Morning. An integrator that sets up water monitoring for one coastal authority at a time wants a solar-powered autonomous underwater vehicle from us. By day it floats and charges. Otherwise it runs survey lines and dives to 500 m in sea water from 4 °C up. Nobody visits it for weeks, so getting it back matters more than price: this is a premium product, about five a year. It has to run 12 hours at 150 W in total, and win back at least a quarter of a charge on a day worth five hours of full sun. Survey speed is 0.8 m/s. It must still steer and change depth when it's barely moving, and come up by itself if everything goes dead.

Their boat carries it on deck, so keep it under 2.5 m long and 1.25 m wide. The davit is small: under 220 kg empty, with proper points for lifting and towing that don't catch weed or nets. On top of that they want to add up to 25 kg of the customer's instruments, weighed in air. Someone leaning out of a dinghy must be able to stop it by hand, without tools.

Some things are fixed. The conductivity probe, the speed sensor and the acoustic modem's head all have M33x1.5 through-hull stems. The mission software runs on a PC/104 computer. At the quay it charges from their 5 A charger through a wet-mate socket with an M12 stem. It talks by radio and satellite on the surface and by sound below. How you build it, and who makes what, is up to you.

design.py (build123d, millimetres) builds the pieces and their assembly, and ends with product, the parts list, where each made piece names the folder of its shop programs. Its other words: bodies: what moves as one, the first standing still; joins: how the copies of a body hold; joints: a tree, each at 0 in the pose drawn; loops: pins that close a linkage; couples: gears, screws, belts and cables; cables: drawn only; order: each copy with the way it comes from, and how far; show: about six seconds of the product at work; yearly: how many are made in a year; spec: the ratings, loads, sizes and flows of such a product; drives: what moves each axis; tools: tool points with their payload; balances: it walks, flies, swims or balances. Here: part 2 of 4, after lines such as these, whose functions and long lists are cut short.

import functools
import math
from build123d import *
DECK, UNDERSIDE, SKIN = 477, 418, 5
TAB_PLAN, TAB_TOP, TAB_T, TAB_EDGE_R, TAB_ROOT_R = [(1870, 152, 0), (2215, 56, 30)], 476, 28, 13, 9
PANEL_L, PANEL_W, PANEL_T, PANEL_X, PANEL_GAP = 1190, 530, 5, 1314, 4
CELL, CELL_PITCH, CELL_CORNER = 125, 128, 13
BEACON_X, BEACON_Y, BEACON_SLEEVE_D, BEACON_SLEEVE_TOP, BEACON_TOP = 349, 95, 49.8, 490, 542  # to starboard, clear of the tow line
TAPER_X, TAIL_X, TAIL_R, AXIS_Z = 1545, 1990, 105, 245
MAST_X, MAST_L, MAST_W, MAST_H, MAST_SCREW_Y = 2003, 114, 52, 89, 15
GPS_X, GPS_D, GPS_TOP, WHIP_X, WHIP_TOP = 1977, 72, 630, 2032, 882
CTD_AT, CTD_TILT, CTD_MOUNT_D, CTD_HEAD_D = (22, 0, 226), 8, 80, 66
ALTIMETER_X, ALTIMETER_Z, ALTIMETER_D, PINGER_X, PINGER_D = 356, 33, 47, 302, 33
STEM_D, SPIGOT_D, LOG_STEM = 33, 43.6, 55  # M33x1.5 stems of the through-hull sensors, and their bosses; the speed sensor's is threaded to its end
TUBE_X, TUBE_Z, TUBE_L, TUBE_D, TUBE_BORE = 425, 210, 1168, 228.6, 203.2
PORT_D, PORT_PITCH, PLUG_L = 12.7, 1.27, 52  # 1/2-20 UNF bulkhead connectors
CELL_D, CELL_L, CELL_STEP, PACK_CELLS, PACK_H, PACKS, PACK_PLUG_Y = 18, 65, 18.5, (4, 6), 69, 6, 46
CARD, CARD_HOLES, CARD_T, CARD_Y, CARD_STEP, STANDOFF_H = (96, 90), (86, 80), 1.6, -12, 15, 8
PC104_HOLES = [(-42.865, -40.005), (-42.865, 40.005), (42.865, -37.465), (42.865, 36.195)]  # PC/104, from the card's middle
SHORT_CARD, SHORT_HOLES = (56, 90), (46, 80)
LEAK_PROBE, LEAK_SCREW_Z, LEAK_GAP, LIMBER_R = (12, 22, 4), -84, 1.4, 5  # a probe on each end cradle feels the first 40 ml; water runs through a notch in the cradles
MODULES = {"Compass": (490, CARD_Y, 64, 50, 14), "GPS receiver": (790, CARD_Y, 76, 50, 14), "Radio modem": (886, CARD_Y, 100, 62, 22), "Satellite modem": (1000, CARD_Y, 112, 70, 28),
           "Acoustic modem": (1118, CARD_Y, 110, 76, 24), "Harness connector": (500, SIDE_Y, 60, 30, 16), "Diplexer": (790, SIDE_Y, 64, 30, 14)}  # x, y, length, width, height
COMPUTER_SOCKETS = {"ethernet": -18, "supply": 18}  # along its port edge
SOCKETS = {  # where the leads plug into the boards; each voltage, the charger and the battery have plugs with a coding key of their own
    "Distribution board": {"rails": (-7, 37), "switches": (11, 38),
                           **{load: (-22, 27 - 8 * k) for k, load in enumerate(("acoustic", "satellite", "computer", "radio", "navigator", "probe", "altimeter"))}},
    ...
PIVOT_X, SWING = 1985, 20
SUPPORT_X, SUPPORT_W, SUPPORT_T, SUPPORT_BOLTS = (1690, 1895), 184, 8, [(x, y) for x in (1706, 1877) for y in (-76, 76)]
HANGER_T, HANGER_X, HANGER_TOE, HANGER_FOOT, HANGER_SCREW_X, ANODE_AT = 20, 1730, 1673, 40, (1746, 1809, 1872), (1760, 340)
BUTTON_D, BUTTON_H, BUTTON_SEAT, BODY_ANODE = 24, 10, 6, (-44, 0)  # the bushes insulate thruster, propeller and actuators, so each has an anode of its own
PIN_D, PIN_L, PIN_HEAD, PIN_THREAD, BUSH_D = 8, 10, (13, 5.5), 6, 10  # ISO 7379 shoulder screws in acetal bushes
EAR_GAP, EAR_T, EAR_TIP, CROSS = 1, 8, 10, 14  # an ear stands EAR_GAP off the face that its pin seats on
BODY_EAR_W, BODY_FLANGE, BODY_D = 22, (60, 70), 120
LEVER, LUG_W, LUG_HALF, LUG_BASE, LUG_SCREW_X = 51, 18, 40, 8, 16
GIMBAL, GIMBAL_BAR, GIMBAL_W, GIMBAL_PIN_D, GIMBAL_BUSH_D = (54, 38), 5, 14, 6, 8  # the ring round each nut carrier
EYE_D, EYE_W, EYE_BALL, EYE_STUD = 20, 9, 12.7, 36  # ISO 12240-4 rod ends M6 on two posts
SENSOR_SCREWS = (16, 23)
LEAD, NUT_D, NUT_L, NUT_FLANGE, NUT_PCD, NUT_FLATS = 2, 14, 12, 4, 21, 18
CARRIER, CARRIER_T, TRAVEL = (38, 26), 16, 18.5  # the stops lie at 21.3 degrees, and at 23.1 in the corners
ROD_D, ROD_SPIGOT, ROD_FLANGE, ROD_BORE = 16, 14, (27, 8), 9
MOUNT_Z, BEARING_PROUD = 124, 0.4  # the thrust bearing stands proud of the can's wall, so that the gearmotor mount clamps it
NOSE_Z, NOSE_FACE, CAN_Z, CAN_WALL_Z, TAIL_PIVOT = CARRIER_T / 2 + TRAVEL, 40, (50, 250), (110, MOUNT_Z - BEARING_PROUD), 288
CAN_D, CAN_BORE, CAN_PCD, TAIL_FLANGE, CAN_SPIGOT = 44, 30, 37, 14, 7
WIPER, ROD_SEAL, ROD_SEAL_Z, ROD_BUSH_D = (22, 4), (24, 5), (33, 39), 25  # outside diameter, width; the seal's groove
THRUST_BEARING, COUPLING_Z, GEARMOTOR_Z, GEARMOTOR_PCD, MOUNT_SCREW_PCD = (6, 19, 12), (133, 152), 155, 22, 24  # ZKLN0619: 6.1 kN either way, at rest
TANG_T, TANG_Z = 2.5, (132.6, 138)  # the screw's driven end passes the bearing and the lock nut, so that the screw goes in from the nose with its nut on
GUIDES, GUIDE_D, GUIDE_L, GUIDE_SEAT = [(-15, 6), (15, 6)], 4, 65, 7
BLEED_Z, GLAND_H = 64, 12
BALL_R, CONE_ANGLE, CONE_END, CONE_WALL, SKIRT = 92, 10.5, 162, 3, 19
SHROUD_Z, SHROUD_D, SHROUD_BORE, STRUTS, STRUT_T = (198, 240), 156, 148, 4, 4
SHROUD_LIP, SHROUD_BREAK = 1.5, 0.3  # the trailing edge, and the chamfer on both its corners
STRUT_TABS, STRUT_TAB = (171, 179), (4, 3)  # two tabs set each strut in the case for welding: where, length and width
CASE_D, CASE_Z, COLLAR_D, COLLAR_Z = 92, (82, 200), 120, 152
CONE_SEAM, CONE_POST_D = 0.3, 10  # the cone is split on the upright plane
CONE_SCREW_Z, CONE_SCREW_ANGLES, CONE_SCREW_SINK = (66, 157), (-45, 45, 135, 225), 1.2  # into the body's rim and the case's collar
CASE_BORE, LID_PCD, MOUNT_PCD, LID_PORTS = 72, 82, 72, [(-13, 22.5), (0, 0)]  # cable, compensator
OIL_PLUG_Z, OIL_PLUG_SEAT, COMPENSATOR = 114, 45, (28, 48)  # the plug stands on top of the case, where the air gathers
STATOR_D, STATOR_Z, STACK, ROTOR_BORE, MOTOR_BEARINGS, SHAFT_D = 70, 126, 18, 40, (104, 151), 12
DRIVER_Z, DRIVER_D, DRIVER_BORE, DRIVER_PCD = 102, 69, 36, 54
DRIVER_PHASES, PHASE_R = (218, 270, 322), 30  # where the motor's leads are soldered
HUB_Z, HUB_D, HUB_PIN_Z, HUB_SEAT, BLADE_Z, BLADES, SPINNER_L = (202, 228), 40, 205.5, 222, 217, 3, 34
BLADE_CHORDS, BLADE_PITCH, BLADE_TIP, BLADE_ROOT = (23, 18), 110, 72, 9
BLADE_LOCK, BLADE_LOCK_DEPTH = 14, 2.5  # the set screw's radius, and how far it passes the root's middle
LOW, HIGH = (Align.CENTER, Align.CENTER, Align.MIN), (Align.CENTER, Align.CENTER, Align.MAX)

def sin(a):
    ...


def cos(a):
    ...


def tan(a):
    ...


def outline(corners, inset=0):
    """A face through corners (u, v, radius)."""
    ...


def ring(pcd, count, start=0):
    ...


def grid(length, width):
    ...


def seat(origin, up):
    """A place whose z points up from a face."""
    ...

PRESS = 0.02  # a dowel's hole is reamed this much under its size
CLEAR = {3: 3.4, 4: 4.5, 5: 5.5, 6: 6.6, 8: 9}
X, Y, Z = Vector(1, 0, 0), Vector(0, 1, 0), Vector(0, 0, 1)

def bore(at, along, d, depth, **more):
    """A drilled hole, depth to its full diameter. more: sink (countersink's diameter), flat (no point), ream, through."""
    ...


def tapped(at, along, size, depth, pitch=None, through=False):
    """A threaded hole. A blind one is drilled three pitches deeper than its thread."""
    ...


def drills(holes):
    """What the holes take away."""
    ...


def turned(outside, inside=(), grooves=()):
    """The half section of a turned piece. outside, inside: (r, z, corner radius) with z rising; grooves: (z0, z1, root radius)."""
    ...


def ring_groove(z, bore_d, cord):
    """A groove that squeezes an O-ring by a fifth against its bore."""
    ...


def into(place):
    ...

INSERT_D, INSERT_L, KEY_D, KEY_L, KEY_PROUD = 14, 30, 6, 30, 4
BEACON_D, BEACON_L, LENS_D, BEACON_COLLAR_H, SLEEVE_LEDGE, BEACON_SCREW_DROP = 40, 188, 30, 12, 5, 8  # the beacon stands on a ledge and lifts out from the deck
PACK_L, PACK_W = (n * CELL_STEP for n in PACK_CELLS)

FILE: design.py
def make_card(size=CARD, holes=grid(*CARD_HOLES)):
    """A bare board."""
    with BuildPart() as card:
        with BuildSketch():
            RectangleRounded(*size, 2)
            with Locations(*holes):
                Circle(1.6, mode=Mode.SUBTRACT)
        extrude(amount=CARD_T)
    return card.part


def make_charge_board():
    return make_card(SHORT_CARD, grid(*SHORT_HOLES))


make_distribution_board = make_charge_board
make_energy_board = make_motion_board = make_navigator_card = make_card


# ---- Thruster support and universal joint
PIVOT = Pos(PIVOT_X, 0, AXIS_Z)
THRUSTER = Plane((PIVOT_X, 0, AXIS_Z), x_dir=Y, z_dir=X).location  # x to starboard, y up, z aft
EAR_IN, EAR_OUT = CROSS + EAR_GAP, CROSS + EAR_GAP + EAR_T
SUPPORT_Z = UNDERSIDE - SUPPORT_T
SUPPORT_HOLES = [bore((x, 0, SUPPORT_T), -Z, CLEAR[6], SUPPORT_T, through=True, sink=13.5) for x in HANGER_SCREW_X]


def support_outline():
    with BuildSketch(mode=Mode.PRIVATE) as plate:
        with Locations((sum(SUPPORT_X) / 2, 0)):
            RectangleRounded(SUPPORT_X[1] - SUPPORT_X[0], SUPPORT_W, 14)
        with Locations(*SUPPORT_BOLTS):
            Circle(CLEAR[8] / 2, mode=Mode.SUBTRACT)
        with Locations(*[(sum(SUPPORT_X) / 2, side * 52) for side in (-1, 1)]):
            SlotOverall(110, 36, mode=Mode.SUBTRACT)
    return plate.sketch.face()


def make_support_plate():
    with BuildPart() as plate:
        extrude(support_outline(), SUPPORT_T, dir=Z)
        add(drills(SUPPORT_HOLES), mode=Mode.SUBTRACT)
    return plate.part


def reamed(at, along, d, depth):
    return bore(at, along, d, depth, through=True, ream=True)


HANGER_TOP = SUPPORT_Z - AXIS_Z
HANGER_HOLES = [reamed((0, 0, EAR_OUT), -Z, BUSH_D, 2 * EAR_OUT),
                *(tapped((x - PIVOT_X, 0, HANGER_TOP), -Z, 6, 15) for x in HANGER_SCREW_X),
                tapped((-TAIL_PIVOT, HANGER_T / 2, 0), -Y, 6, HANGER_T, through=True), tapped((-TAIL_PIVOT, 0, -HANGER_FOOT), Z, 6, 16),
                *(tapped((-x, 0, EAR_OUT), -Z, 3, EAR_T + 1, through=True) for x in SENSOR_SCREWS),
                tapped((ANODE_AT[0] - PIVOT_X, -HANGER_T / 2, ANODE_AT[1] - AXIS_Z), Y, 6, HANGER_T, through=True)]


def make_hanger():
    """Hangs from the wing and ends in the fixed yoke of the universal joint; origin at the pivot."""
    front, toe, aft = HANGER_X - PIVOT_X, HANGER_TOE - PIVOT_X, SUPPORT_X[1] - PIVOT_X - 6
    with BuildPart() as hanger:
        with BuildSketch(Plane.XZ):
            add(outline([(front, HANGER_TOP), (front, 80, 40), (toe, 24, 20), (toe, -HANGER_FOOT, 12), (12 - TAIL_PIVOT, -HANGER_FOOT, 3), (22 - TAIL_PIVOT, -EAR_IN, 8), (-48, -EAR_IN, 10), (-34, -EAR_OUT, 10), (EAR_TIP, -EAR_OUT), (EAR_TIP, -EAR_IN), (-27, -EAR_IN, 6.5), (-27, EAR_IN - 2, 6.5), (-22, EAR_IN), (EAR_TIP, EAR_IN),
                         (EAR_TIP, EAR_OUT), (aft, EAR_OUT, 30), (aft, HANGER_TOP)]))
            with Locations((aft - 62, HANGER_TOP / 2)):
                RectangleRounded(70, 100, 22, mode=Mode.SUBTRACT)
        extrude(amount=HANGER_T / 2, both=True)
        add(drills(HANGER_HOLES), mode=Mode.SUBTRACT)
    return hanger.part


LUG_SCREWS = [p for side in (-1, 1) for p in ((LEVER, side * LUG_SCREW_X), (side * LUG_SCREW_X, -LEVER))]  # yaw to starboard, pitch below
POST_L = {"yaw": LEVER - EYE_W / 2 - HANGER_T / 2, "pitch": LEVER - EYE_W / 2 - HANGER_FOOT}
POST_FOOT, POST_RELIEF = {"yaw": (44, 8), "pitch": (18, 3)}, (36, 0.5)  # diameter, height


def post_profiles(axis):
    """Narrows to the flat of the rod end's ball, so that the eye can tilt. The long post stands on its rim, so that it can't rock."""
    length, (foot, height), (relief, depth) = POST_L[axis], POST_FOOT[axis], POST_RELIEF
    under = [(relief / 2, 0), (relief / 2, depth), (3.1, depth)] if foot > relief else [(3.1, 0)]
    return [(foot / 2, 0), (foot / 2, height), (4.5, length - 2), (4.5, length)], [*under, (3.1, length)]


def make_post(axis):
    with BuildPart() as post:
        revolve(turned(*post_profiles(axis)), Axis.Z)
    return post.part


def make_yaw_post():
    return make_post("yaw")


def make_pitch_post():
    return make_post("pitch")


CROSS_L = 20
CROSS_HOLES = [tapped(way * CROSS, -way, PIN_THREAD, 2 * CROSS, through=True) for way in (Y, Z)]


def make_cross():
    with BuildPart() as cross:
        Box(CROSS_L, 2 * CROSS, 2 * CROSS)
        chamfer(cross.edges().filter_by(Axis.X), 4)
        add(drills(CROSS_HOLES), mode=Mode.SUBTRACT)
    return cross.part


CONE_SCREW_WAYS = [Vector(cos(a), sin(a), 0) for a in CONE_SCREW_ANGLES]


def cone_threads(d, z):
    return [tapped(out * d / 2 + Z * z, -out, 4, 11) for out in CONE_SCREW_WAYS]


BODY_BACK, MOUNT_SCREWS = BODY_FLANGE[1] + 2, ring(MOUNT_PCD, 4, 45)
BODY_HOLES = [*(bore((x, y, BODY_FLANGE[0]), Z, CLEAR[5], BODY_BACK - BODY_FLANGE[0], through=True) for x, y in LUG_SCREWS + MOUNT_SCREWS),
              *(bore((x, y, BODY_FLANGE[0]), Z, d, BODY_BACK - BODY_FLANGE[0], through=True, flat=True) for (x, y), d in zip(LID_PORTS, (15, COMPENSATOR[0] + 2)))]
LUG_HEAD_Z = BODY_FLANGE[0] + 4.5
BODY_COUNTERBORES = [bore((x, y, BODY_BACK), -Z, 9.5, BODY_BACK - LUG_HEAD_Z, flat=True) for x, y in LUG_SCREWS]
BODY_CROSS_HOLES = [reamed((EAR_OUT, 0, 0), -X, BUSH_D, 2 * EAR_OUT), *(tapped((-EAR_OUT, 0, z), X, 3, EAR_T, through=True) for z in SENSOR_SCREWS),
                    tapped((*BODY_ANODE, BODY_FLANGE[0]), Z, 4, BODY_FLANGE[1] - BODY_FLANGE[0], through=True),
                    *cone_threads(BODY_D, CONE_SCREW_Z[0])]
LEAD_SLOT = 8  # the motor's lead is laid in from the rim


def make_thruster_body():
    """The swinging yoke, with a flange for the motor and the two actuator lugs."""
    with BuildPart() as body:
        with Locations((0, 0, BODY_FLANGE[0])):
            Cylinder(BODY_D / 2, BODY_BACK - BODY_FLANGE[0], align=LOW)
        with BuildSketch(Plane.XY.offset(-EAR_TIP)):
            with GridLocations(EAR_IN + EAR_OUT, 0, 2, 1):
                RectangleRounded(EAR_T, BODY_EAR_W, 1.5)
        extrude(amount=EAR_TIP + BODY_FLANGE[0])
        with Locations((0, 0, BODY_FLANGE[1])):  # register of the motor's lid
            Cylinder(CASE_D / 2 + 0.1, 2, align=LOW, mode=Mode.SUBTRACT)
        with Locations((*LID_PORTS[0], BODY_FLANGE[0])):
            Box(LEAD_SLOT, BODY_D / 2, BODY_BACK - BODY_FLANGE[0], align=(Align.CENTER, Align.MIN, Align.MIN), mode=Mode.SUBTRACT)
        add(drills(BODY_HOLES + BODY_COUNTERBORES + BODY_CROSS_HOLES), mode=Mode.SUBTRACT)
    return body.part


LUG_EAR, LUG_TIP = GIMBAL[0] / 2 + EAR_GAP, LUG_W / 2
LUG_LOCKS = [(side * (LUG_EAR + LUG_HALF) / 2, 0) for side in (-1, 1)]
LUG_HOLES = [*(reamed(way * LUG_HALF, -way, GIMBAL_PIN_D, LUG_HALF - LUG_EAR) for way in (X, -X)), *(tapped((x, y, LUG_TIP), -Z, 4, LUG_TIP - 2, through=True) for x, y in LUG_LOCKS),
             *(tapped((side * LUG_SCREW_X, 0, -BODY_FLANGE[0]), Z, 5, LUG_BASE, through=True) for side in (-1, 1))]


def make_actuator_lug():
    """A clevis on the thruster's flange that holds a gimbal ring from both sides. It widens where the guide pins swing."""
    foot, wide = -BODY_FLANGE[0], LUG_EAR + 4
    side = [(LUG_HALF, foot, 2), (LUG_HALF, LUG_TIP, 2), (LUG_EAR, LUG_TIP, 1), (LUG_EAR, -LUG_TIP, 6), (wide, -20, 6), (wide, foot + LUG_BASE, 5.5)]
    with BuildPart() as lug:
        with BuildSketch(Plane.XZ):
            add(outline(side + [(-x, z, r) for x, z, r in side[::-1]]))
        extrude(amount=LUG_W / 2, both=True)
        add(drills(LUG_HOLES), mode=Mode.SUBTRACT)
    return lug.part


BUSHES = {"pivot": (PIN_D, BUSH_D, PIN_L - 0.1), "gimbal": (GIMBAL_PIN_D, GIMBAL_BUSH_D, EAR_GAP + GIMBAL_BAR)}  # pin, seat, end


def bush_profiles(kind):
    """Shut in by its flange. The bore leaves room for the press and for swelling."""
    pin, outside, end = BUSHES[kind]
    flange, tight = outside / 2 + 1.5, outside / 2 + 0.02
    return [(flange, 0.1), (flange, EAR_GAP), (tight, EAR_GAP), (tight, end - 0.6), (outside / 2 - 0.25, end)], [(pin / 2 + 0.05, 0.1), (pin / 2 + 0.05, end)]


def make_bush(kind):
    with BuildPart() as bush:
        revolve(turned(*bush_profiles(kind)), Axis.Z)
    return bush.part


def make_pivot_bush():
    return make_bush("pivot")


def make_gimbal_bush():
    return make_bush("gimbal")


# ---- Steering actuators: x along the lug's pins, y away from the thruster's axis, z forward
ACTUATORS = {"yaw": Plane((PIVOT_X, LEVER, AXIS_Z), x_dir=Z, z_dir=-X).location, "pitch": Plane((PIVOT_X, 0, AXIS_Z - LEVER), x_dir=Y, z_dir=-X).location}
GIMBAL_HOLES = [reamed(way * size / 2, -way, GIMBAL_BUSH_D, size) for way, size in zip((X, Y), GIMBAL)]


def make_gimbal_ring():
    with BuildPart() as gimbal:
        with BuildSketch():
            RectangleRounded(*GIMBAL, 4.5 + GIMBAL_BAR)
            RectangleRounded(*(size - 2 * GIMBAL_BAR for size in GIMBAL), 4.5, mode=Mode.SUBTRACT)
        extrude(amount=GIMBAL_W / 2, both=True)
        add(drills(GIMBAL_HOLES), mode=Mode.SUBTRACT)
    return gimbal.part


CARRIER_HOLES = [bore((0, 0, CARRIER_T / 2), -Z, ROD_SPIGOT, CARRIER_T, through=True, ream=True, sink=ROD_SPIGOT + 1),
                 *(bore((x, y, CARRIER_T / 2), -Z, GUIDE_D + 0.2, CARRIER_T, through=True) for x, y in GUIDES)]
CARRIER_PINS, TRUNNION_L = [reamed((0, CARRIER[1] / 2, 0), -Y, GIMBAL_PIN_D - PRESS, CARRIER[1])], 36


def make_nut_carrier():
    """Carries the ball nut on its push rod. The trunnion is pressed through both."""
    with BuildPart() as carrier:
        with BuildSketch():
            RectangleRounded(*CARRIER, 3)
        extrude(amount=CARRIER_T / 2, both=True)
        add(drills(CARRIER_HOLES + CARRIER_PINS), mode=Mode.SUBTRACT)
    return carrier.part


CAN_R, SPIGOT_R, CAN_SCREWS = CAN_D / 2, CAN_BORE / 2 - 0.03, ring(CAN_PCD, 4, 45)
SEAT_6001 = 14.005  # radius of the motor's bearing seats: H7, sliding
CAN_RINGS, NOSE_END = (CAN_Z[0] + 4, CAN_Z[1] - 4), CAN_Z[0] + CAN_SPIGOT
NUT_Z, NUT_SCREWS = NOSE_END + TRAVEL + ROD_FLANGE[1], [(NUT_PCD / 2 * cos(a), NUT_PCD / 2 * sin(a)) for a in (60, 120, 240, 300)]
SCREW_START = NUT_Z - NUT_L - TRAVEL - 1
ROD_R, ROD_TIP, ROD_FLOOR = ROD_D / 2 - 0.015, ROD_SPIGOT / 2 - 0.01, SCREW_START - TRAVEL - 1
ROD_OUT = [(ROD_TIP - 0.5, -CARRIER_T / 2), (ROD_TIP, 0.5 - CARRIER_T / 2), (ROD_TIP, CARRIER_T / 2), (ROD_R, CARRIER_T / 2 + 3), (ROD_R, NUT_Z - ROD_FLANGE[1]),
           (ROD_FLANGE[0] / 2, NUT_Z - ROD_FLANGE[1]), (ROD_FLANGE[0] / 2, NUT_Z)]
ROD_BORES = [bore((0, 0, NUT_Z), -Z, ROD_BORE, NUT_Z - ROD_FLOOR), bore((0, 0, NUT_Z), -Z, NUT_D + 0.05, NUT_L + 0.5, flat=True)]
ROD_HOLES = [*(tapped((x, y, NUT_Z), -Z, 3, ROD_FLANGE[1], through=True) for x, y in NUT_SCREWS), reamed((0, ROD_SPIGOT / 2, 0), -Y, GIMBAL_PIN_D, ROD_SPIGOT)]


def make_push_rod():
    """Ground where the seal runs. The screw turns in its hollow, and its flange is the aft stop. The mount's screws pass the flange's flats."""
    with BuildPart() as rod:
        revolve(turned(ROD_OUT), Axis.Z)
        Box(NUT_FLATS, CAN_BORE, 3 * NUT_Z, mode=Mode.INTERSECT)
        add(drills(ROD_BORES + ROD_HOLES), mode=Mode.SUBTRACT)
    return rod.part


WIPER_END = NOSE_Z + WIPER[1] + 0.5
NOSE_OUT = [(13, NOSE_Z), (14, NOSE_Z + 1), (14, NOSE_FACE), (CAN_R - 0.5, NOSE_FACE), (CAN_R, NOSE_FACE + 0.5), (CAN_R, CAN_Z[0]), (SPIGOT_R, CAN_Z[0]), (SPIGOT_R, NOSE_END - 1), (SPIGOT_R - 0.5, NOSE_END)]
NOSE_IN = [(WIPER[0] / 2 + 0.4, NOSE_Z), (WIPER[0] / 2, NOSE_Z + 0.5), (WIPER[0] / 2, WIPER_END), (ROD_D / 2 + 0.2, WIPER_END), (ROD_D / 2 + 0.2, ROD_SEAL_Z[0]), (ROD_SEAL[0] / 2, ROD_SEAL_Z[0]),
           (ROD_SEAL[0] / 2, ROD_SEAL_Z[1] - 0.6), (ROD_SEAL[0] / 2 + 0.2, ROD_SEAL_Z[1]), (ROD_BUSH_D / 2, ROD_SEAL_Z[1]), (ROD_BUSH_D / 2, NOSE_END - 1), (ROD_BUSH_D / 2 + 0.4, NOSE_END)]
NOSE_GROOVES = [ring_groove(CAN_RINGS[0], CAN_BORE, 1.5)]
NOSE_HOLES = [*(bore((x, y, NOSE_FACE), Z, CLEAR[3], CAN_Z[0] - NOSE_FACE, through=True) for x, y in CAN_SCREWS), *(bore((x, y, NOSE_FACE), Z, GUIDE_D - PRESS, GUIDE_SEAT + 1, ream=True) for x, y in GUIDES)]
ROD_BUSH_OUT = [(ROD_BUSH_D / 2 - 0.15, ROD_SEAL_Z[1]), (ROD_BUSH_D / 2 + 0.04, ROD_SEAL_Z[1] + 1), (ROD_BUSH_D / 2 + 0.04, NOSE_END)]
ROD_BUSH_IN = [(ROD_D / 2 + 0.08, z) for z in (ROD_SEAL_Z[1], NOSE_END)]


def make_actuator_nose():
    """Holds the wiper on one side of a rib, and the rod's seal and bush on the other. Its face is the carrier's forward stop."""
    with BuildPart() as nose:
        revolve(turned(NOSE_OUT, NOSE_IN, NOSE_GROOVES), Axis.Z)
        add(drills(NOSE_HOLES), mode=Mode.SUBTRACT)
    return nose.part


def make_rod_bush():
    """Guides the rod and closes the seal's groove. The bore leaves room for the press."""
    with BuildPart() as bush:
        revolve(turned(ROD_BUSH_OUT, ROD_BUSH_IN), Axis.Z)
    return bush.part


GEARMOTOR_SCREWS, MOUNT_TIES, OIL_WAY, OIL_WAY_D = ring(GEARMOTOR_PCD, 4, 45), ring(MOUNT_SCREW_PCD, 2), (0, -12), 4
BEARING_Z, BEARING_SEAT, CAN_FLAT, CAN_ANODE_Z = MOUNT_Z - THRUST_BEARING[2], THRUST_BEARING[1] / 2 + 0.005, CAN_R - 1.2, (CAN_WALL_Z[0] + MOUNT_Z) / 2
CAN_OUT = [(CAN_R - 0.5, CAN_Z[0]), (CAN_R, CAN_Z[0] + 0.5), (CAN_R, CAN_Z[1] - 0.5), (CAN_R - 0.5, CAN_Z[1])]
CAN_IN = [(CAN_BORE / 2 + 0.5, CAN_Z[0]), (CAN_BORE / 2, CAN_Z[0] + 1.4), (CAN_BORE / 2, CAN_WALL_Z[0]), (8, CAN_WALL_Z[0]), (8, BEARING_Z), (BEARING_SEAT, BEARING_Z), (BEARING_SEAT, CAN_WALL_Z[1] - 0.3),
          (BEARING_SEAT + 0.5, CAN_WALL_Z[1]), (CAN_BORE / 2, CAN_WALL_Z[1]), (CAN_BORE / 2, CAN_Z[1] - 1.4), (CAN_BORE / 2 + 0.5, CAN_Z[1])]
CAN_HOLES = [tapped((x, y, z), way, 3, depth) for z, way, depth in zip(CAN_Z, (Z, -Z), (11, 8)) for x, y in CAN_SCREWS]
CAN_WALL_HOLES = [bore((x, y, CAN_WALL_Z[0]), Z, d, CAN_WALL_Z[1] - CAN_WALL_Z[0], through=True) for (x, y), d in (*((at, 3.2) for at in MOUNT_TIES), (OIL_WAY, OIL_WAY_D))]
CAN_SIDE_HOLES = [*(bore((0, CAN_R, z), -Y, d, CAN_R - CAN_FLAT, flat=True) for z, d in ((BLEED_Z, 12), (CAN_ANODE_Z, BUTTON_D + 1))),
                  tapped((0, CAN_FLAT, BLEED_Z), -Y, 5, CAN_FLAT - CAN_BORE / 2, through=True), tapped((0, CAN_FLAT, CAN_ANODE_Z), -Y, 4, 7.2)]


def make_actuator_can():
    """Its wall holds the screw's thrust bearing."""
    with BuildPart() as can:
        revolve(turned(CAN_OUT, CAN_IN), Axis.Z)
        add(drills(CAN_HOLES + CAN_WALL_HOLES + CAN_SIDE_HOLES), mode=Mode.SUBTRACT)
    return can.part


MOUNT_R, MOUNT_HEAD_Z = CAN_BORE / 2 - 0.05, MOUNT_Z + 5
MOUNT_OUT = [(MOUNT_R - 0.5, MOUNT_Z), (MOUNT_R, MOUNT_Z + 0.5), (MOUNT_R, GEARMOTOR_Z - 3), (13.5, GEARMOTOR_Z - 3), (13.5, GEARMOTOR_Z)]  # the step lets the oil past the gearmotor
MOUNT_IN = [(6.5, MOUNT_Z), (6.5, COUPLING_Z[0] - 2), (8.05, COUPLING_Z[0] - 2), (8.05, GEARMOTOR_Z - 0.5), (8.5, GEARMOTOR_Z)]
MOUNT_HOLES = [*(h for x, y in GEARMOTOR_SCREWS for h in (bore((x, y, MOUNT_Z), Z, 3.2, GEARMOTOR_Z - MOUNT_Z, through=True), bore((x, y, MOUNT_Z), Z, 5.8, MOUNT_HEAD_Z - MOUNT_Z, flat=True))),
               *(tapped((x, y, MOUNT_Z), Z, 3, 12) for x, y in MOUNT_TIES), bore((*OIL_WAY, MOUNT_Z), Z, OIL_WAY_D, GEARMOTOR_Z - MOUNT_Z, through=True)]


def make_gearmotor_mount():
    """Carries the gearmotor round the coupling, and clamps the thrust bearing's outer ring."""
    with BuildPart() as mount:
        revolve(turned(MOUNT_OUT, MOUNT_IN), Axis.Z)
        add(drills(MOUNT_HOLES), mode=Mode.SUBTRACT)
    return mount.part


TAIL_START, TAIL_FACE, TAIL_PORT_Z, TAIL_WAY = CAN_Z[1] - CAN_SPIGOT, CAN_Z[1] + TAIL_FLANGE, CAN_Z[1] + TAIL_FLANGE / 2, 9.5
TAIL_PORTS = {"lead": -X, "fill": X, "compensator": Y}
CAN_TAIL_OUT = [(SPIGOT_R - 0.5, TAIL_START), (SPIGOT_R, TAIL_START + 1), (SPIGOT_R, CAN_Z[1]), (CAN_R, CAN_Z[1]), (CAN_R, TAIL_FACE - 0.5), (CAN_R - 0.5, TAIL_FACE)]
CAN_TAIL_GROOVES = [ring_groove(CAN_RINGS[1], CAN_BORE, 1.5)]
CAN_TAIL_HOLES = [*(bore((x, y, TAIL_FACE), -Z, CLEAR[3], TAIL_FLANGE, through=True) for x, y in CAN_SCREWS), tapped((0, 0, TAIL_FACE), -Z, 6, 13.5),
                  *(h for out in TAIL_PORTS.values() for h in (bore(out * TAIL_WAY + Z * TAIL_START, Z, 6, TAIL_PORT_Z + 2 - TAIL_START),
                                                               bore(out * CAN_R + Z * TAIL_PORT_Z, -out, 22, CAN_R - CAN_FLAT, flat=True), tapped(out * CAN_FLAT + Z * TAIL_PORT_Z, -out, 8, 9, 1)))]


def make_actuator_tail():
    with BuildPart() as tail:
        revolve(turned(CAN_TAIL_OUT, grooves=CAN_TAIL_GROOVES), Axis.Z)
        for hole in drills(CAN_TAIL_HOLES):
            add(hole, mode=Mode.SUBTRACT)
    return tail.part


COUPLING_R, COUPLING_SLOT, COUPLING_FLOOR, COUPLING_SCREW_Z = 7, (TANG_T + 0.1, 6), TANG_Z[1] + 0.5, COUPLING_Z[1] - 7
COUPLING_OUT = [(COUPLING_R - 0.4, COUPLING_Z[0]), (COUPLING_R, COUPLING_Z[0] + 0.4), (COUPLING_R, COUPLING_Z[1] - 0.4), (COUPLING_R - 0.4, COUPLING_Z[1])]
COUPLING_IN = [(0, COUPLING_Z[0]), (0, COUPLING_FLOOR), (3.01, COUPLING_FLOOR), (3.01, COUPLING_Z[1])]
COUPLING_HOLES = [tapped((COUPLING_R, 0, COUPLING_SCREW_Z), -X, 3, 4.5, through=True)]


def make_coupling():
    """Set-screwed to the gearmotor's flat; its slot takes the ball screw's tang."""
    with BuildPart() as coupling:
        revolve(turned(COUPLING_OUT, COUPLING_IN), Axis.Z)
        with Locations((0, 0, COUPLING_Z[0])):
            Box(3 * COUPLING_R, *COUPLING_SLOT, align=LOW, mode=Mode.SUBTRACT)
        add(drills(COUPLING_HOLES), mode=Mode.SUBTRACT)
    return coupling.part


# ---- Thruster
CASE_R, STATOR_END, SEAL_Z = CASE_D / 2, STATOR_Z + STACK, CASE_Z[1] - 7.5
STATOR_SEAT = STATOR_D / 2 - 0.03  # still tight when the case is 50 K warmer
SPRING_Z, SPRING_H = MOTOR_BEARINGS[1] + 8, 1.4  # the wave washer pushes the shaft forward, as the thrust does, onto the lid's shoulder
CASE_OUT = [(CASE_R - 0.5, CASE_Z[0]), (CASE_R, CASE_Z[0] + 0.5), (CASE_R, COLLAR_Z), (COLLAR_D / 2, COLLAR_Z), (COLLAR_D / 2, CONE_END - 1), (COLLAR_D / 2 - 1, CONE_END), (CASE_R, CONE_END), (CASE_R, 187, 14), (HUB_D / 2, CASE_Z[1])]
CASE_IN = [(CASE_BORE / 2 + 0.7, CASE_Z[0]), (CASE_BORE / 2, CASE_Z[0] + 2), (CASE_BORE / 2, STATOR_Z - 5), (STATOR_SEAT, STATOR_Z - 2), (STATOR_SEAT, STATOR_END), (STATOR_D / 2 - 1.2, STATOR_END), (STATOR_D / 2 - 1.2, MOTOR_BEARINGS[1]),
           (14.5, MOTOR_BEARINGS[1]), (SEAT_6001, MOTOR_BEARINGS[1] + 0.5), (SEAT_6001, SPRING_Z + SPRING_H), (11.3, SPRING_Z + SPRING_H), (11.3, SPRING_Z + 3), (9, SPRING_Z + 3), (9, SEAL_Z), (11, SEAL_Z), (11, CASE_Z[1] - 1), (11.4, CASE_Z[1])]
LID_SCREWS = ring(LID_PCD, 4)

CASE_HOLES, COLLAR_HOLES = [tapped((x, y, CASE_Z[0]), Z, 4, 11) for x, y in LID_SCREWS], cone_threads(COLLAR_D, CONE_SCREW_Z[1])
OIL_PORT = [bore((0, CASE_R, OIL_PLUG_Z), -Y, 18, CASE_R - OIL_PLUG_SEAT, flat=True), tapped((0, OIL_PLUG_SEAT, OIL_PLUG_Z), -Y, 8, OIL_PLUG_SEAT - CASE_BORE / 2, 1, through=True)]
STRUT_SOCKETS = [bore((x, y, z), (-x, -y, 0), math.hypot(STRUT_T, STRUT_TAB[1]) + 0.1, STRUT_TAB[0] + 1) for x, y in ring(CASE_D, STRUTS) for z in STRUT_TABS]


def make_motor_case():
    """Its seats for lid, stator, bearing and seal are bored once struts and shroud are welded on."""
    with BuildPart() as case:
        revolve(turned(CASE_OUT, CASE_IN), Axis.Z)
        add(drills(CASE_HOLES + COLLAR_HOLES + OIL_PORT + STRUT_SOCKETS), mode=Mode.SUBTRACT)
    return case.part


LID_Z, LID_IN_Z, LID_BOSS, LID_FIT, LID_RING_Z, LID_FLOOR = BODY_FLANGE[1], CASE_Z[0] + 10, MOTOR_BEARINGS[0] + 8, CASE_BORE / 2 - 0.03, CASE_Z[0] + 5.5, MOTOR_BEARINGS[0] - 3
LID_OUT = [(CASE_R - 0.5, LID_Z), (CASE_R, LID_Z + 0.5), (CASE_R, CASE_Z[0]), (LID_FIT, CASE_Z[0]), (LID_FIT, LID_IN_Z - 1), (LID_FIT - 0.5, LID_IN_Z), (17, LID_IN_Z), (17, LID_BOSS - 0.5), (16.5, LID_BOSS)]
LID_IN = [(0, LID_Z), (0, LID_FLOOR), (12, LID_FLOOR), (12, MOTOR_BEARINGS[0]), (SEAT_6001, MOTOR_BEARINGS[0]), (SEAT_6001, LID_BOSS - 0.5), (14.5, LID_BOSS)]
LID_GROOVES = [ring_groove(LID_RING_Z, CASE_BORE, 2)]
DRIVER_POSTS = ring(DRIVER_PCD, 2)
LID_HOLES = [*(h for x, y in LID_SCREWS for h in (bore((x, y, LID_Z), Z, CLEAR[4], CASE_Z[0] - LID_Z, through=True), bore((x, y, LID_Z), Z, 7.5, 4.5, flat=True))),
             *(tapped((x, y, LID_Z), Z, 5, 7.2) for x, y in MOUNT_SCREWS),
             *(h for (x, y), end in zip(LID_PORTS, (LID_IN_Z, LID_FLOOR)) for h in (bore((x, y, LID_Z), Z, 6.5, end - LID_Z, through=True), tapped((x, y, LID_Z), Z, 8, 10, 1)))]
LID_POST_HOLES = [tapped((x, y, LID_IN_Z), -Z, 3, 7.5) for x, y in DRIVER_POSTS]


def make_motor_lid():
    with BuildPart() as lid:
        revolve(turned(LID_OUT, LID_IN, LID_GROOVES), Axis.Z)
        add(drills(LID_HOLES + LID_POST_HOLES), mode=Mode.SUBTRACT)
    return lid.part


DRIVER_SUPPLY = [(x + way * 2.5, y + way) for x, y in SOCKETS["Thruster driver"].values() for way in (1, -1)]


def make_thruster_driver():
    with BuildPart() as board:
        with BuildSketch():
            Circle(DRIVER_D / 2)
            Circle(DRIVER_BORE / 2, mode=Mode.SUBTRACT)
            with Locations(*DRIVER_POSTS):
                Circle(1.6, mode=Mode.SUBTRACT)
            with Locations(*DRIVER_SUPPLY, *((PHASE_R * cos(a), PHASE_R * sin(a)) for a in DRIVER_PHASES)):  # for leads of 1 mm2
                Circle(1.75 / 2, mode=Mode.SUBTRACT)
        extrude(amount=CARD_T)
    return board.part


JOURNAL_R, SHAFT_END = SHAFT_D / 2 + 0.003, HUB_Z[1] + 16
SHAFT_OUT = [(JOURNAL_R - 0.5, MOTOR_BEARINGS[0]), (JOURNAL_R, MOTOR_BEARINGS[0] + 0.5), (JOURNAL_R, LID_BOSS), (8, LID_BOSS), (8, STATOR_Z - 3), (ROTOR_BORE / 2 - 1, STATOR_Z - 3), (ROTOR_BORE / 2 - 0.02, STATOR_Z - 2), (ROTOR_BORE / 2 - 0.02, STATOR_END + 2),
             (22, STATOR_END + 2), (22, STATOR_END + 4), (8, STATOR_END + 4), (8, MOTOR_BEARINGS[1]), (JOURNAL_R, MOTOR_BEARINGS[1]), (JOURNAL_R, MOTOR_BEARINGS[1] + 9), (SHAFT_D / 2 - 0.015, MOTOR_BEARINGS[1] + 10),
             (SHAFT_D / 2 - 0.015, HUB_SEAT - 1.5), (5.4, HUB_SEAT), (4, HUB_SEAT), (4, SHAFT_END - 1), (3, SHAFT_END)]
SHAFT_GROOVES = [(HUB_SEAT, HUB_SEAT + 3, 3.1)]  # relief of the M8 thread
SHAFT_HOLES = [bore((SHAFT_D / 2, 0, HUB_PIN_Z), -X, 3 - PRESS, SHAFT_D, through=True, ream=True)]


def make_propeller_shaft():
    with BuildPart() as shaft:
        revolve(turned(SHAFT_OUT, grooves=SHAFT_GROOVES), Axis.Z)
        add(drills(SHAFT_HOLES), mode=Mode.SUBTRACT)
    return shaft.part


SHROUD_OUT = [(SHROUD_D / 2 - 1.5, SHROUD_Z[0]), (SHROUD_D / 2, SHROUD_Z[0] + 3, 4), (SHROUD_D / 2, SHROUD_Z[1] - 16, 60),
              (SHROUD_BORE / 2 + SHROUD_LIP, SHROUD_Z[1] - SHROUD_BREAK), (SHROUD_BORE / 2 + SHROUD_LIP - SHROUD_BREAK, SHROUD_Z[1])]
SHROUD_IN = [(SHROUD_BORE / 2 + 1, SHROUD_Z[0]), (SHROUD_BORE / 2, SHROUD_Z[0] + 1), (SHROUD_BORE / 2, SHROUD_Z[1] - SHROUD_BREAK), (SHROUD_BORE / 2 + SHROUD_BREAK, SHROUD_Z[1])]


def make_shroud():
    with BuildPart() as shroud:
        revolve(turned(SHROUD_OUT, SHROUD_IN), Axis.Z)
    return shroud.part


def strut_outline():
    """x is the radius and y runs aft. The four tips centre the shroud, which rests on their shoulders."""
    tip, front, (length, width) = SHROUD_BORE / 2 - 0.05, SHROUD_Z[0], STRUT_TAB
    tabs = [(CASE_R - inward, z + along * width / 2) for z in STRUT_TABS[::-1] for inward, along in ((0, 1), (length, 1), (length, -1), (0, -1))]
    return outline([(CASE_R, CONE_END + 6), (CASE_R + 4, CONE_END + 6, 2), (tip + 2.5, front - 2), (tip + 2.5, front), (tip, front), (tip, front + 11), (tip - 6, front + 11, 3), (CASE_R + 3, CONE_END + 20, 4), (CASE_R, CONE_END + 20), *tabs])


def make_strut():
    with BuildPart() as strut:
        extrude(strut_outline(), STRUT_T, dir=Z)
    return strut.part


def cone_radius(z, ball):
    return ball / cos(CONE_ANGLE) - z * tan(CONE_ANGLE)


def cone_screws(z):
    """The heads' places, just under the cone's skin."""
    return [seat(out * (cone_radius(z, BALL_R) - CONE_SCREW_SINK) + Z * z, out) for out in CONE_SCREW_WAYS]


def make_tail_cone():
    """One of two like halves, which come off sideways for the oil plug, the anode and the pivots. Its front is a ball that turns in the end of the fuselage."""
    band, inner, front = COLLAR_Z - 2, BALL_R - CONE_WALL, CONE_SCREW_Z[0]
    with BuildPart() as cone:
        with BuildSketch(Plane.XZ):
            with BuildLine():
                arcs = [RadiusArc((math.sqrt(r * r - SKIRT ** 2), -SKIRT), (r * cos(CONE_ANGLE), r * sin(CONE_ANGLE)), -r) for r in (BALL_R, inner)]
                Line(arcs[0] @ 0, arcs[1] @ 0)
                Polyline(arcs[0] @ 1, (cone_radius(CONE_END, BALL_R), CONE_END), (COLLAR_D / 2, CONE_END), (COLLAR_D / 2, band), (cone_radius(band, inner), band), arcs[1] @ 1)
            make_face()
        revolve(axis=Axis.Z)
        split(bisect_by=Plane.YZ.offset(CONE_SEAM / 2))
        with Locations(*cone_screws(front)[:2]):  # posts that stand on the body's rim
            Cylinder(CONE_POST_D / 2, cone_radius(front, BALL_R) - CONE_SCREW_SINK - BODY_D / 2, align=HIGH)
        add(drills([bore(p.position, into(p), CLEAR[4], BALL_R - BODY_D / 2, through=True, sink=9) for z in CONE_SCREW_Z for p in cone_screws(z)[:2]]), mode=Mode.SUBTRACT)
    return cone.part


BLADE_ANGLES, HUB_SLOT = [90 + 360 * k / BLADES for k in range(BLADES)], (26, 3.1, HUB_PIN_Z + 2 - HUB_Z[0])
HUB_OUT = [(HUB_D / 2 - 0.5, HUB_Z[0]), (HUB_D / 2, HUB_Z[0] + 0.5), (HUB_D / 2, HUB_Z[1])]
HUB_IN = [(SHAFT_D / 2 + 0.5, HUB_Z[0]), (SHAFT_D / 2, HUB_Z[0] + 0.5), (SHAFT_D / 2, HUB_SEAT), (4.2, HUB_SEAT), (4.2, HUB_Z[1])]  # clamped on the shaft's shoulder; the pin takes torque only
HUB_HOLES = [h for a in BLADE_ANGLES for h in (bore((HUB_D / 2 * cos(a), HUB_D / 2 * sin(a), BLADE_Z), (-cos(a), -sin(a), 0), 10, HUB_D / 2 - BLADE_ROOT, flat=True),
                                              tapped((BLADE_LOCK * cos(a), BLADE_LOCK * sin(a), HUB_Z[1]), -Z, 4, HUB_Z[1] - BLADE_Z - 3, through=True))]


def make_propeller_hub():
    with BuildPart() as hub:
        revolve(turned(HUB_OUT, HUB_IN), Axis.Z)
        with BuildSketch(Plane.XY.offset(HUB_Z[0])):  # takes the drive pin
            SlotOverall(*HUB_SLOT[:2])
        extrude(amount=HUB_SLOT[2], mode=Mode.SUBTRACT)
        add(drills(HUB_HOLES), mode=Mode.SUBTRACT)
    return hub.part


BLADE_SHANK = 4.9
BLADE_HOLES = [bore((0, BLADE_SHANK, BLADE_LOCK), -Y, 4.05, BLADE_SHANK + BLADE_LOCK_DEPTH, flat=True)]


def make_propeller_blade():
    """44 N for three at 1500 rpm and 0.95 m/s, on 107 W. Along z from the shaft's axis. The set screw enters a hole in its root, whose angle gives the pitch."""
    start = HUB_D / 2 + 0.5
    with BuildPart() as blade:
        for k in range(5):
            r = start + (BLADE_TIP - start) * k / 4
            with BuildSketch(Plane.XY.offset(r)):
                Ellipse((BLADE_CHORDS[0] + (BLADE_CHORDS[1] - BLADE_CHORDS[0]) * k / 4) / 2, 2.6 - 0.4 * k, rotation=math.degrees(math.atan(BLADE_PITCH / (2 * math.pi * r))))
        loft()
        mirror(about=Plane.XZ, mode=Mode.REPLACE)  # left-handed
        revolve(turned([(BLADE_SHANK - 0.5, BLADE_ROOT), (BLADE_SHANK, BLADE_ROOT + 0.5), (BLADE_SHANK, start + 1), (1, start + 8)]), Axis.Z)
        add(drills(BLADE_HOLES), mode=Mode.SUBTRACT)
    return blade.part


SPINNER_END = HUB_Z[1] + SPINNER_L
SPINNER_OUT = [(HUB_D / 2, HUB_Z[1]), (HUB_D / 2, HUB_Z[1] + 16, 45), (BUTTON_D / 2, SPINNER_END)]
SPINNER_HOLES = [tapped((0, 0, HUB_Z[1]), Z, 8, 18.5), bore((0, HUB_D / 2, HUB_Z[1] + 5), -Y, 5, 8), tapped((0, 0, SPINNER_END), -Z, 4, 12, through=True)]  # for the shaft, a pin spanner and the anode


def make_spinner():
    """The propeller's nut. The propeller is left-handed, so that the water's drag tightens it."""
    with BuildPart() as spinner:
        revolve(turned(SPINNER_OUT), Axis.Z)
        add(drills(SPINNER_HOLES), mode=Mode.SUBTRACT)
    return spinner.part


# ---- Standard parts
SCREW_HEADS = {"ISO4762": {3: (5.5, 3), 4: (7, 4), 5: (8.5, 5), 6: (10, 6), 8: (13, 8)}, "ISO7380": {3: (5.7, 1.65), 4: (7.6, 2.2), 5: (9.5, 2.75)}, "ISO10642": {4: (8.96, 2.48), 5: (11.2, 3.1), 6: (13.44, 3.72)}}
KEYS = {3: 2, 4: 2.5, 5: 3, 6: 4, 8: 6, 12: 8}
NUTS = {"ISO7040 M6": (6, 10, 7), "ISO4035 M6": (6, 10, 3), "ISO4035 M12": (12, 18, 6)}


def stack(*steps, hollow=0):
    """A round part from steps (diameter, z0, z1)."""
    with BuildPart() as part:
        for d, z0, z1 in steps:
            with Locations((0, 0, z0)):
                Cylinder(d / 2, z1 - z0, align=LOW)
        if hollow:
            Hole(hollow / 2)
    return part.part


def hexagon(flats, z0, z1):
    return Solid.extrude(Face(Wire.make_polygon([(x, y, z0) for x, y in ring(flats / cos(30), 6)])), (0, 0, z1 - z0))


@functools.cache
def make_screw(name):
    standard, size = name.split()
    d, length = (int(v) for v in size[1:].split("x"))
    head, height = SCREW_HEADS.get(standard, {}).get(d, (d, 0))
    top, side = {"ISO4762": (height, [(d / 2, 0), (head / 2, 0), (head / 2, 0.9 * height), (0.45 * head, height)]),
                 "ISO7380": (height, [(d / 2, 0), (head / 2, 0), (head / 2, 0.15 * height), (0.42 * head, 0.5 * height), (0.2 * head, height)]),
                 "ISO10642": (0, [(d / 2, -height), (head / 2, 0)]), "ISO4026": (0, [(d / 2, 0)])}[standard]
    with BuildPart() as screw:
        revolve(turned([(0.38 * d, -length), (d / 2, 0.12 * d - length), *side]), Axis.Z)
        add(hexagon(KEYS[d] * (0.75 if standard == "ISO4026" else 1), top - 0.4 * d, top), mode=Mode.SUBTRACT)
    return screw.part


def make_nut(d, flats, height):
    with BuildPart() as nut:
        add(hexagon(flats, 0, height))
        Hole(d / 2)
    return nut.part


def make_o_ring(bore_d, cord):
    with BuildPart() as o_ring:
        Torus((bore_d + cord) / 2, cord / 2)
    return o_ring.part


def make_inner_ring(bore_d, land, width, balls=0):
    with BuildPart() as inner_ring:
        add(stack((land, 0, width), hollow=bore_d))
        if balls:
            with Locations((0, 0, width / 2)):
                Torus(land / 2, balls / 2)
    return inner_ring.part


def make_outer_ring(land, outer, width, balls=0):
    with BuildPart() as outer_ring:
        Cylinder(outer / 2, width, align=LOW)
        chamfer(outer_ring.edges().filter_by(GeomType.CIRCLE), 0.3)
        Hole(land / 2 + 0.05)
        if balls:
            with Locations((0, 0, width / 2)):
                Torus(land / 2, balls / 2 + 0.03, mode=Mode.SUBTRACT)
    return outer_ring.part


def make_rod_end():
    with BuildPart() as eye:
        Cylinder(EYE_D / 2, 0.75 * EYE_W, rotation=(90, 0, 0))
        fillet(eye.edges().filter_by(GeomType.CIRCLE), 1)
        add(stack((6, -EYE_STUD, -8)))
        Sphere(EYE_BALL / 2 + 0.03, rotation=(90, 0, 0), mode=Mode.SUBTRACT)
    return eye.part


def make_rod_end_ball():
    with BuildPart() as ball:
        Sphere(EYE_BALL / 2)
        Box(EYE_D, EYE_D, EYE_W, mode=Mode.INTERSECT)
        Hole(3)
    return ball.part


def make_shaft_seal(shaft, outer=22, width=7):
    r, h = shaft / 2, (outer - shaft) / 2
    case = [(0.93, 0), (1, 0.1), (1, 0.9), (0.93, 1), (0.76, 1), (0.72, 0.95), (0.72, 0.28)]
    lip = [(0.3, 0.28), (0.25, 0.42), (0.3, 0.56), (0.3, 0.76), (0.36, 0.8), (0.36, 0.88), (0.3, 0.95), (0.23, 0.95), (0, 0.72), (0.205, 0.28), (0.22, 0)]
    with BuildPart() as seal:
        revolve(Plane.XZ * outline([(r + a * h, b * width) for a, b in case] + [(r + a * width, b * width) for a, b in lip]), Axis.Z)
    return seal.part


def make_rod_seal():
    """A U-cup on its heel, with its lips toward the oil."""
    r, w, h = ROD_D / 2, (ROD_SEAL[0] - ROD_D) / 2, ROD_SEAL[1]
    lip = [(0.3, 1), (0.12, 1), (0, 0.82), (0.05, 0.4), (0.02, 0.06), (0.07, 0)]
    with BuildPart() as seal:
        revolve(Plane.XZ * outline([(r + a * w, b * h) for a, b in [(0.5, 0.55), *lip, *((1 - a, b) for a, b in lip[::-1])]]), Axis.Z)
    return seal.part


def make_rod_wiper():
    r, (outer, width) = ROD_D / 2, WIPER
    with BuildPart() as wiper:
        revolve(Plane.XZ * outline([(r, 0), (r + 0.8, 0), (r + 1.4, 1.2), (outer / 2, 1.2), (outer / 2, width), (r + 0.6, width), (r + 0.6, 1.5)]), Axis.Z)
    return wiper.part


def make_button_anode():
    with BuildPart() as anode:
        Cylinder(BUTTON_D / 2, BUTTON_H, align=LOW)
        fillet(anode.edges().group_by(Axis.Z)[-1], 6)
        with Locations((0, 0, BUTTON_H)):
            CounterBoreHole(CLEAR[4] / 2, 3.75, BUTTON_H - BUTTON_SEAT)
    return anode.part


def make_pivot_pin():
    head, height = PIN_HEAD
    with BuildPart() as pin:
        add(stack((PIN_THREAD, -11, -2.5), (4.58, -2.5, 0), (PIN_D, 0, PIN_L), (head, PIN_L, PIN_L + height)))
        ends = pin.edges().group_by(Axis.Z)
        chamfer(ends[0] + ends[-1], 0.4)
        add(hexagon(4, PIN_L + height - 3.3, PIN_L + height), mode=Mode.SUBTRACT)
    return pin.part


def make_spacer(height):
    with BuildPart() as spacer:
        add(hexagon(5.5, 0, height))
        add(stack((3, -6, 0)))
        add(stack((3, height - 6, height)), mode=Mode.SUBTRACT)
    return spacer.part


def make_potted_insert(size):
    d, length = INSERT_D, INSERT_L
    with BuildPart() as insert:
        revolve(turned([(d / 2 - 0.5, -length), (d / 2, 0.5 - length), (d / 2, 0)], grooves=[(z * length - 1, z * length + 1, d / 2 - 0.8) for z in (-0.75, -0.5)]), Axis.Z)
        Hole(size / 2, length - 3)
    return insert.part


def make_wave_washer():
    waves = [Edge.make_spline([(r * cos(a), r * sin(a), 0.55 + 0.55 * cos(3 * a)) for a in range(0, 360, 10)], periodic=True) for r in (11.5, 13.8)]
    with BuildPart() as washer:
        extrude(Face.make_surface_from_curves(*waves), amount=0.3, dir=Z)
    return washer.part


# ---- Bought units
CELL_T = 0.4


def make_solar_laminate():
    with BuildPart() as laminate:
        Box(PANEL_L, PANEL_W, PANEL_T - CELL_T, align=LOW)
    return laminate.part


def make_solar_cells():
    with BuildPart() as cells:
        with BuildSketch(Plane.XY.offset(PANEL_T - CELL_T)) as faces:
            with GridLocations(CELL_PITCH + 1.5, CELL_PITCH, 9, 4):
                Rectangle(CELL, CELL)
            chamfer(faces.vertices(), CELL_CORNER)
        extrude(amount=CELL_T)
    return cells.part


def make_speed_sensor():
    with BuildPart() as sensor:
        add(stack((STEM_D, -LOG_STEM, 0), (46, 0, 1.5)))
        with Locations((0, 0, -5)):
            Cylinder(11.5, 16, rotation=(90, 0, 0), mode=Mode.SUBTRACT)
    return sensor.part


def make_paddle_wheel():
    with BuildPart() as wheel:
        Cylinder(4, 16)
        with PolarLocations(0, 3):
            Box(22, 2.5, 14)
    return wheel.part


def make_beacon():
    with BuildPart() as beacon:
        add(stack((BEACON_D, -BEACON_COLLAR_H - BEACON_L, -BEACON_COLLAR_H), (LENS_D, -BEACON_COLLAR_H, BEACON_TOP - BEACON_SLEEVE_TOP)))
        fillet(beacon.edges().group_by(Axis.Z)[-1], 9)
    return beacon.part


def make_satellite_antenna():
    top = GPS_TOP - TAB_TOP - MAST_H
    with BuildPart() as antenna:
        revolve(turned([(6, -18), (6, 0), (9, 0), (9, 4), (6.5, 6), (6.5, top - 16), (GPS_D / 2, top - 11, 1), (GPS_D / 2, top - 6, 2), (GPS_D / 4, top, 30), (0, top)]), Axis.Z)
        add(stack((8, -18, -10)), mode=Mode.SUBTRACT)  # coaxial socket
    return antenna.part


def make_radio_whip():
    top = WHIP_TOP - TAB_TOP - MAST_H
    with BuildPart() as whip:
        revolve(turned([(6, -18), (6, 0), (8.5, 0), (7.5, 50), (5.5, 58), (4.5, top - 66), (6, top - 66), (6, top, 4), (0, top)]), Axis.Z)
        add(stack((8, -18, -10)), mode=Mode.SUBTRACT)  # coaxial socket
    return whip.part


def make_conductivity_probe():
    with BuildPart() as probe:
        add(stack((STEM_D - 3, -170, -40), (STEM_D, -40, 0), (CTD_HEAD_D, 0, 28)))  # the body passes its nut's bore of 31.4
        fillet(probe.edges().group_by(Axis.Z)[-1], 9)
        with Locations((0, 0, 28)):
            Hole(9, 20)  # the inductive cell
    return probe.part


def make_altimeter():
    with BuildPart() as altimeter:
        add(stack((ALTIMETER_D, 0, 140), (16, 140, 160)))
        fillet(altimeter.edges().group_by(Axis.Z)[0], 5)
    return altimeter.part


def stop_stem(r, tip):
    """The plug's stem, or its well, with a bead that slopes 20 degrees both ways"""
    return turned([(r, tip), (r, -7), (r + 0.4, -5.9), (r, -4.8), (r, 2)])


def make_stop_switch():
    """A reed contact, potted in the floor of the plug's well."""
    with BuildPart() as switch:
        add(stack((12, -22, 0), (18, 0, 2)))
        revolve(stop_stem(4.05, -10), Axis.Z, mode=Mode.SUBTRACT)
    return switch.part


def make_stop_plug():
    """A magnet in soft polyurethane, which snaps into the well and is pulled out by its grip."""
    with BuildPart() as plug:
        revolve(stop_stem(4, -9), Axis.Z)
        add(stack((18, 2, 9)))
        fillet(plug.edges().group_by(Axis.Z)[-1], 4)
    return plug.part


def make_connector(sleeve, stem=PORT_D):
    """A bulkhead connector with its cable's plug and locking sleeve."""
    r = sleeve / 2
    with BuildPart() as connector:
        add(hexagon(19, 0, 8))
        revolve(turned([(stem / 2, -19), (stem / 2, 0), (r - 2, 0), (r - 2, 11), (r, 11), (r, 36), (r - 2.5, 38), (4.5, PLUG_L)]), Axis.Z)
    return connector.part


def make_port_fitting(thread, depth, flats, body, height):
    with BuildPart() as fitting:
        add(hexagon(flats, 0, min(height, 6)))
        add(stack((thread, -depth, 0), (body, 0, height)))
    return fitting.part


def make_compensator(d, length):
    """In a can the rod sweeps 7.4 ml, and cold and depth take 3 more. They take 7 of the motor's 126 ml."""
    with BuildPart() as compensator:
        add(make_port_fitting(8, 8, 12, 9, 9))
        add(stack((d, 9, length)))
        fillet(compensator.edges().group_by(Axis.Z)[-1], 3)
    return compensator.part


def make_battery_pack():
    end = (PACK_H - CELL_L) / 2
    with BuildPart() as pack:
        with Locations((0, 0, 0), (0, 0, PACK_H - end)):
            Box(PACK_L - 0.2, PACK_W, end, align=LOW)
        chamfer(pack.edges().group_by(Axis.Z)[0], 1.5)
        with BuildSketch(Plane.XY.offset(end)):
            with GridLocations(CELL_STEP, CELL_STEP, *PACK_CELLS):
                Circle(CELL_D / 2)
        extrude(amount=CELL_L)
        with Locations((0, PACK_PLUG_Y, PACK_H)):
            Cylinder(6, 8, align=LOW)
    return pack.part


LEAK_TIP = LEAK_GAP - TUBE_BORE / 2 - LEAK_SCREW_Z


def make_leak_probe():
    """Two gilded contacts at its lower end; origin at its screw."""
    width, height, thickness = LEAK_PROBE
    with BuildPart() as probe:
        with BuildSketch():
            with Locations((0, LEAK_TIP + height / 2)):
                RectangleRounded(width, height, 2)
            Circle(CLEAR[3] / 2, mode=Mode.SUBTRACT)
        extrude(amount=thickness)
    return probe.part


def module_sockets(name):
    """A wide module has its data and antenna sockets side by side, and a modem its supply socket behind them. A narrow one has three in a row."""
    return [(0, -12), (0, 12), *[(26, 0)] * name.endswith("modem")] if MODULES[name][1] == CARD_Y else [(-14, 0), (0, 0), (14, 0)]


def make_module(name):
    _, y, length, width, height = MODULES[name]
    with BuildPart() as module:
        with BuildSketch():
            RectangleRounded(length, width, 3)
            with Locations(*grid(length - 8, width - 10)):
                Circle(1.6, mode=Mode.SUBTRACT)
        extrude(amount=CARD_T)
        Box(length - 18, width, height - 4, align=LOW)
        with Locations(*module_sockets(name)):
            Box(16, 9, height, rotation=(0, 0, 90 * (y != CARD_Y)), align=LOW)
    return module.part


def make_processor_card(chip, holes):
    with BuildPart() as card:
        add(make_card(CARD, holes))
        with Locations((-8, 0, CARD_T)):
            Box(chip, chip, 7, align=LOW)
        with Locations((0, 38, CARD_T), (0, -38, CARD_T)):  # headers
            Box(66, 6, 10, align=LOW)
        with Locations((30, 0, CARD_T)):
            Box(20, 42, 5, align=LOW)
    return card.part


def make_computer():
    """Its PC/104 bus carries 5 V and data up to the serial card."""
    with BuildPart() as computer:
        add(make_card(CARD, PC104_HOLES))
        with Locations((-8, 0, CARD_T)):
            Box(34, 34, 7, align=LOW)
        with Locations((0, 38, CARD_T)):
            Box(76, 6, CARD_STEP, align=LOW)
        with Locations(*[(x, -CARD[1] / 2, CARD_T) for x in COMPUTER_SOCKETS.values()]):
            Box(16, 14, 10, align=(Align.CENTER, Align.MIN, Align.MIN))
    return computer.part


def make_angle_sensor():
    """Sits on an ear, over the head of its pin."""
    with BuildPart() as sensor:
        with BuildSketch():
            with Locations((SENSOR_SCREWS[1] / 2 + 2, 0)):
                RectangleRounded(SENSOR_SCREWS[1] + 4, 10, 2)
            with Locations(*[(x, 0) for x in SENSOR_SCREWS]):
                Circle(1.7, mode=Mode.SUBTRACT)
        extrude(amount=3)
        Cylinder(10, 16, align=LOW)
        Cylinder(7.5, 10, align=LOW, mode=Mode.SUBTRACT)
    return sensor.part


def make_ball_screw():
    journal = MOUNT_Z + 8
    with BuildPart() as screw:
        revolve(turned([(3.5, SCREW_START), (4, SCREW_START + 0.5), (4, BEARING_Z), (3, BEARING_Z), (3, journal), (2.3, TANG_Z[0]), (2.3, TANG_Z[1] - 0.4), (1.9, TANG_Z[1])]), Axis.Z)
        with Locations(*[(0, side * (TANG_T / 2 + 2), TANG_Z[0]) for side in (-1, 1)]):
            Box(8, 4, TANG_Z[1] - TANG_Z[0], align=LOW, mode=Mode.SUBTRACT)
    return screw.part


def make_ball_nut():
    with BuildPart() as nut:
        with BuildSketch(Plane.XY.offset(NUT_Z)):
            Circle(ROD_FLANGE[0] / 2)
            Rectangle(NUT_FLATS, ROD_FLANGE[0], mode=Mode.INTERSECT)
            with Locations(*NUT_SCREWS):
                Circle(1.7, mode=Mode.SUBTRACT)
        extrude(amount=NUT_FLANGE)
        add(stack((NUT_D - 0.02, NUT_Z - NUT_L, NUT_Z)))
        Hole(4.05)
    return nut.part


def make_gearmotor():
    with BuildPart() as motor:
        add(stack((16, 0, 2), (28, -27, 0), (27.7, -65, -27), (25, -77, -65)))  # boss, gearbox, motor, encoder
        with Locations((0, 0, -77)):
            Box(15, 5, 4, align=HIGH)
        add(drills([bore((x, y, 0), -Z, 3, 5, flat=True) for x, y in GEARMOTOR_SCREWS] + [bore((0, 0, 2), -Z, 6.1, 7, flat=True)]), mode=Mode.SUBTRACT)
    return motor.part


def make_gearmotor_shaft():
    with BuildPart() as shaft:
        add(stack((6, -5, 16)))
        with Locations((5.5, 0, 10)):
            Box(6, 6, 12, mode=Mode.SUBTRACT)
    return shaft.part


def make_stator():
    with BuildPart() as stator:
        add(stack((STATOR_D, 0, STACK), hollow=51))
        with Locations((0, 0, STACK / 2)):
            with PolarLocations(25.5, 18):
                Box(2.4, 1.2, STACK, mode=Mode.SUBTRACT)
    return stator.part


def make_windings():
    with BuildPart() as windings:
        add(stack((STATOR_D - 4, -5, 0), (STATOR_D - 4, STACK, STACK + 5), hollow=53.6))
        ends = windings.edges().filter_by(GeomType.CIRCLE).group_by(Axis.Z)
        chamfer(ends[0] + ends[-1], 1.5)
    return windings.part


def make_rotor():
    with BuildPart() as rotor:
        add(stack((49.8, -2, STACK + 2), hollow=ROTOR_BORE))
        with Locations((0, 0, STACK / 2)):
            with PolarLocations(24.9, 20):
                Box(5.4, 0.5, STACK + 4, mode=Mode.SUBTRACT)
    return rotor.part


SCREWS = {"Fuselage screw": "ISO10642 M5x16", "Cover screw": "ISO10642 M5x16", "Trim screw": "ISO10642 M5x16", "Mast screw": "ISO4762 M6x40", "Block screw": "ISO4762 M5x20",
          "Beacon screw": "ISO4026 M4x5", "Sensor set screw": "ISO4026 M5x10", "Cap screw": "ISO4762 M5x30", "Saddle bolt": "ISO4762 M8x40", "Strap bolt": "ISO4762 M6x25",
          "Tongue screw": "ISO4762 M5x12", "Tray screw": "ISO7380 M4x8", "Cradle screw": "ISO7380 M4x12", "Board screw": "ISO7380 M3x6", "Support bolt": "ISO4762 M8x25",
          "Hanger screw": "ISO10642 M6x20", "Yaw post screw": "ISO4762 M6x60", "Pitch post screw": "ISO4762 M6x30", "Anode screw": "ISO4762 M6x25", "Body lug screw": "ISO4762 M5x12",
          "Lug set screw": "ISO4026 M4x6", "Button screw": "ISO4762 M4x12", "Sensor screw": "ISO4762 M3x10", "Nut screw": "ISO4762 M3x10", "Can screw": "ISO4762 M3x20",
          "Gearmotor screw": "ISO4762 M3x30", "Mount screw": "ISO4762 M3x25", "Coupling screw": "ISO4026 M3x4",
          "Lid screw": "ISO4762 M4x16", "Motor screw": "ISO4762 M5x16", "Cone screw": "ISO10642 M4x12", "Cone post screw": "ISO10642 M4x30", "Leak probe screw": "ISO4762 M3x10",
          "Driver screw": "ISO7380 M3x6", "Blade screw": "ISO4026 M4x12"}


def screws(name, places):
    return [place * make_screw(SCREWS[name]) for place in places]


def copies(part, places):
    return [place * part for place in places]


def on(frame, points, z, flip=False):
    """Places on a frame's plane at height z, facing up or down."""
    return [frame * Location((x, y, z), (180 * flip, 0, 0)) for x, y in points]


def actuators(*places):
    return [frame * place for frame in ACTUATORS.values() for place in places]


HERE, MIDDLE = Location(), [(0, 0)]
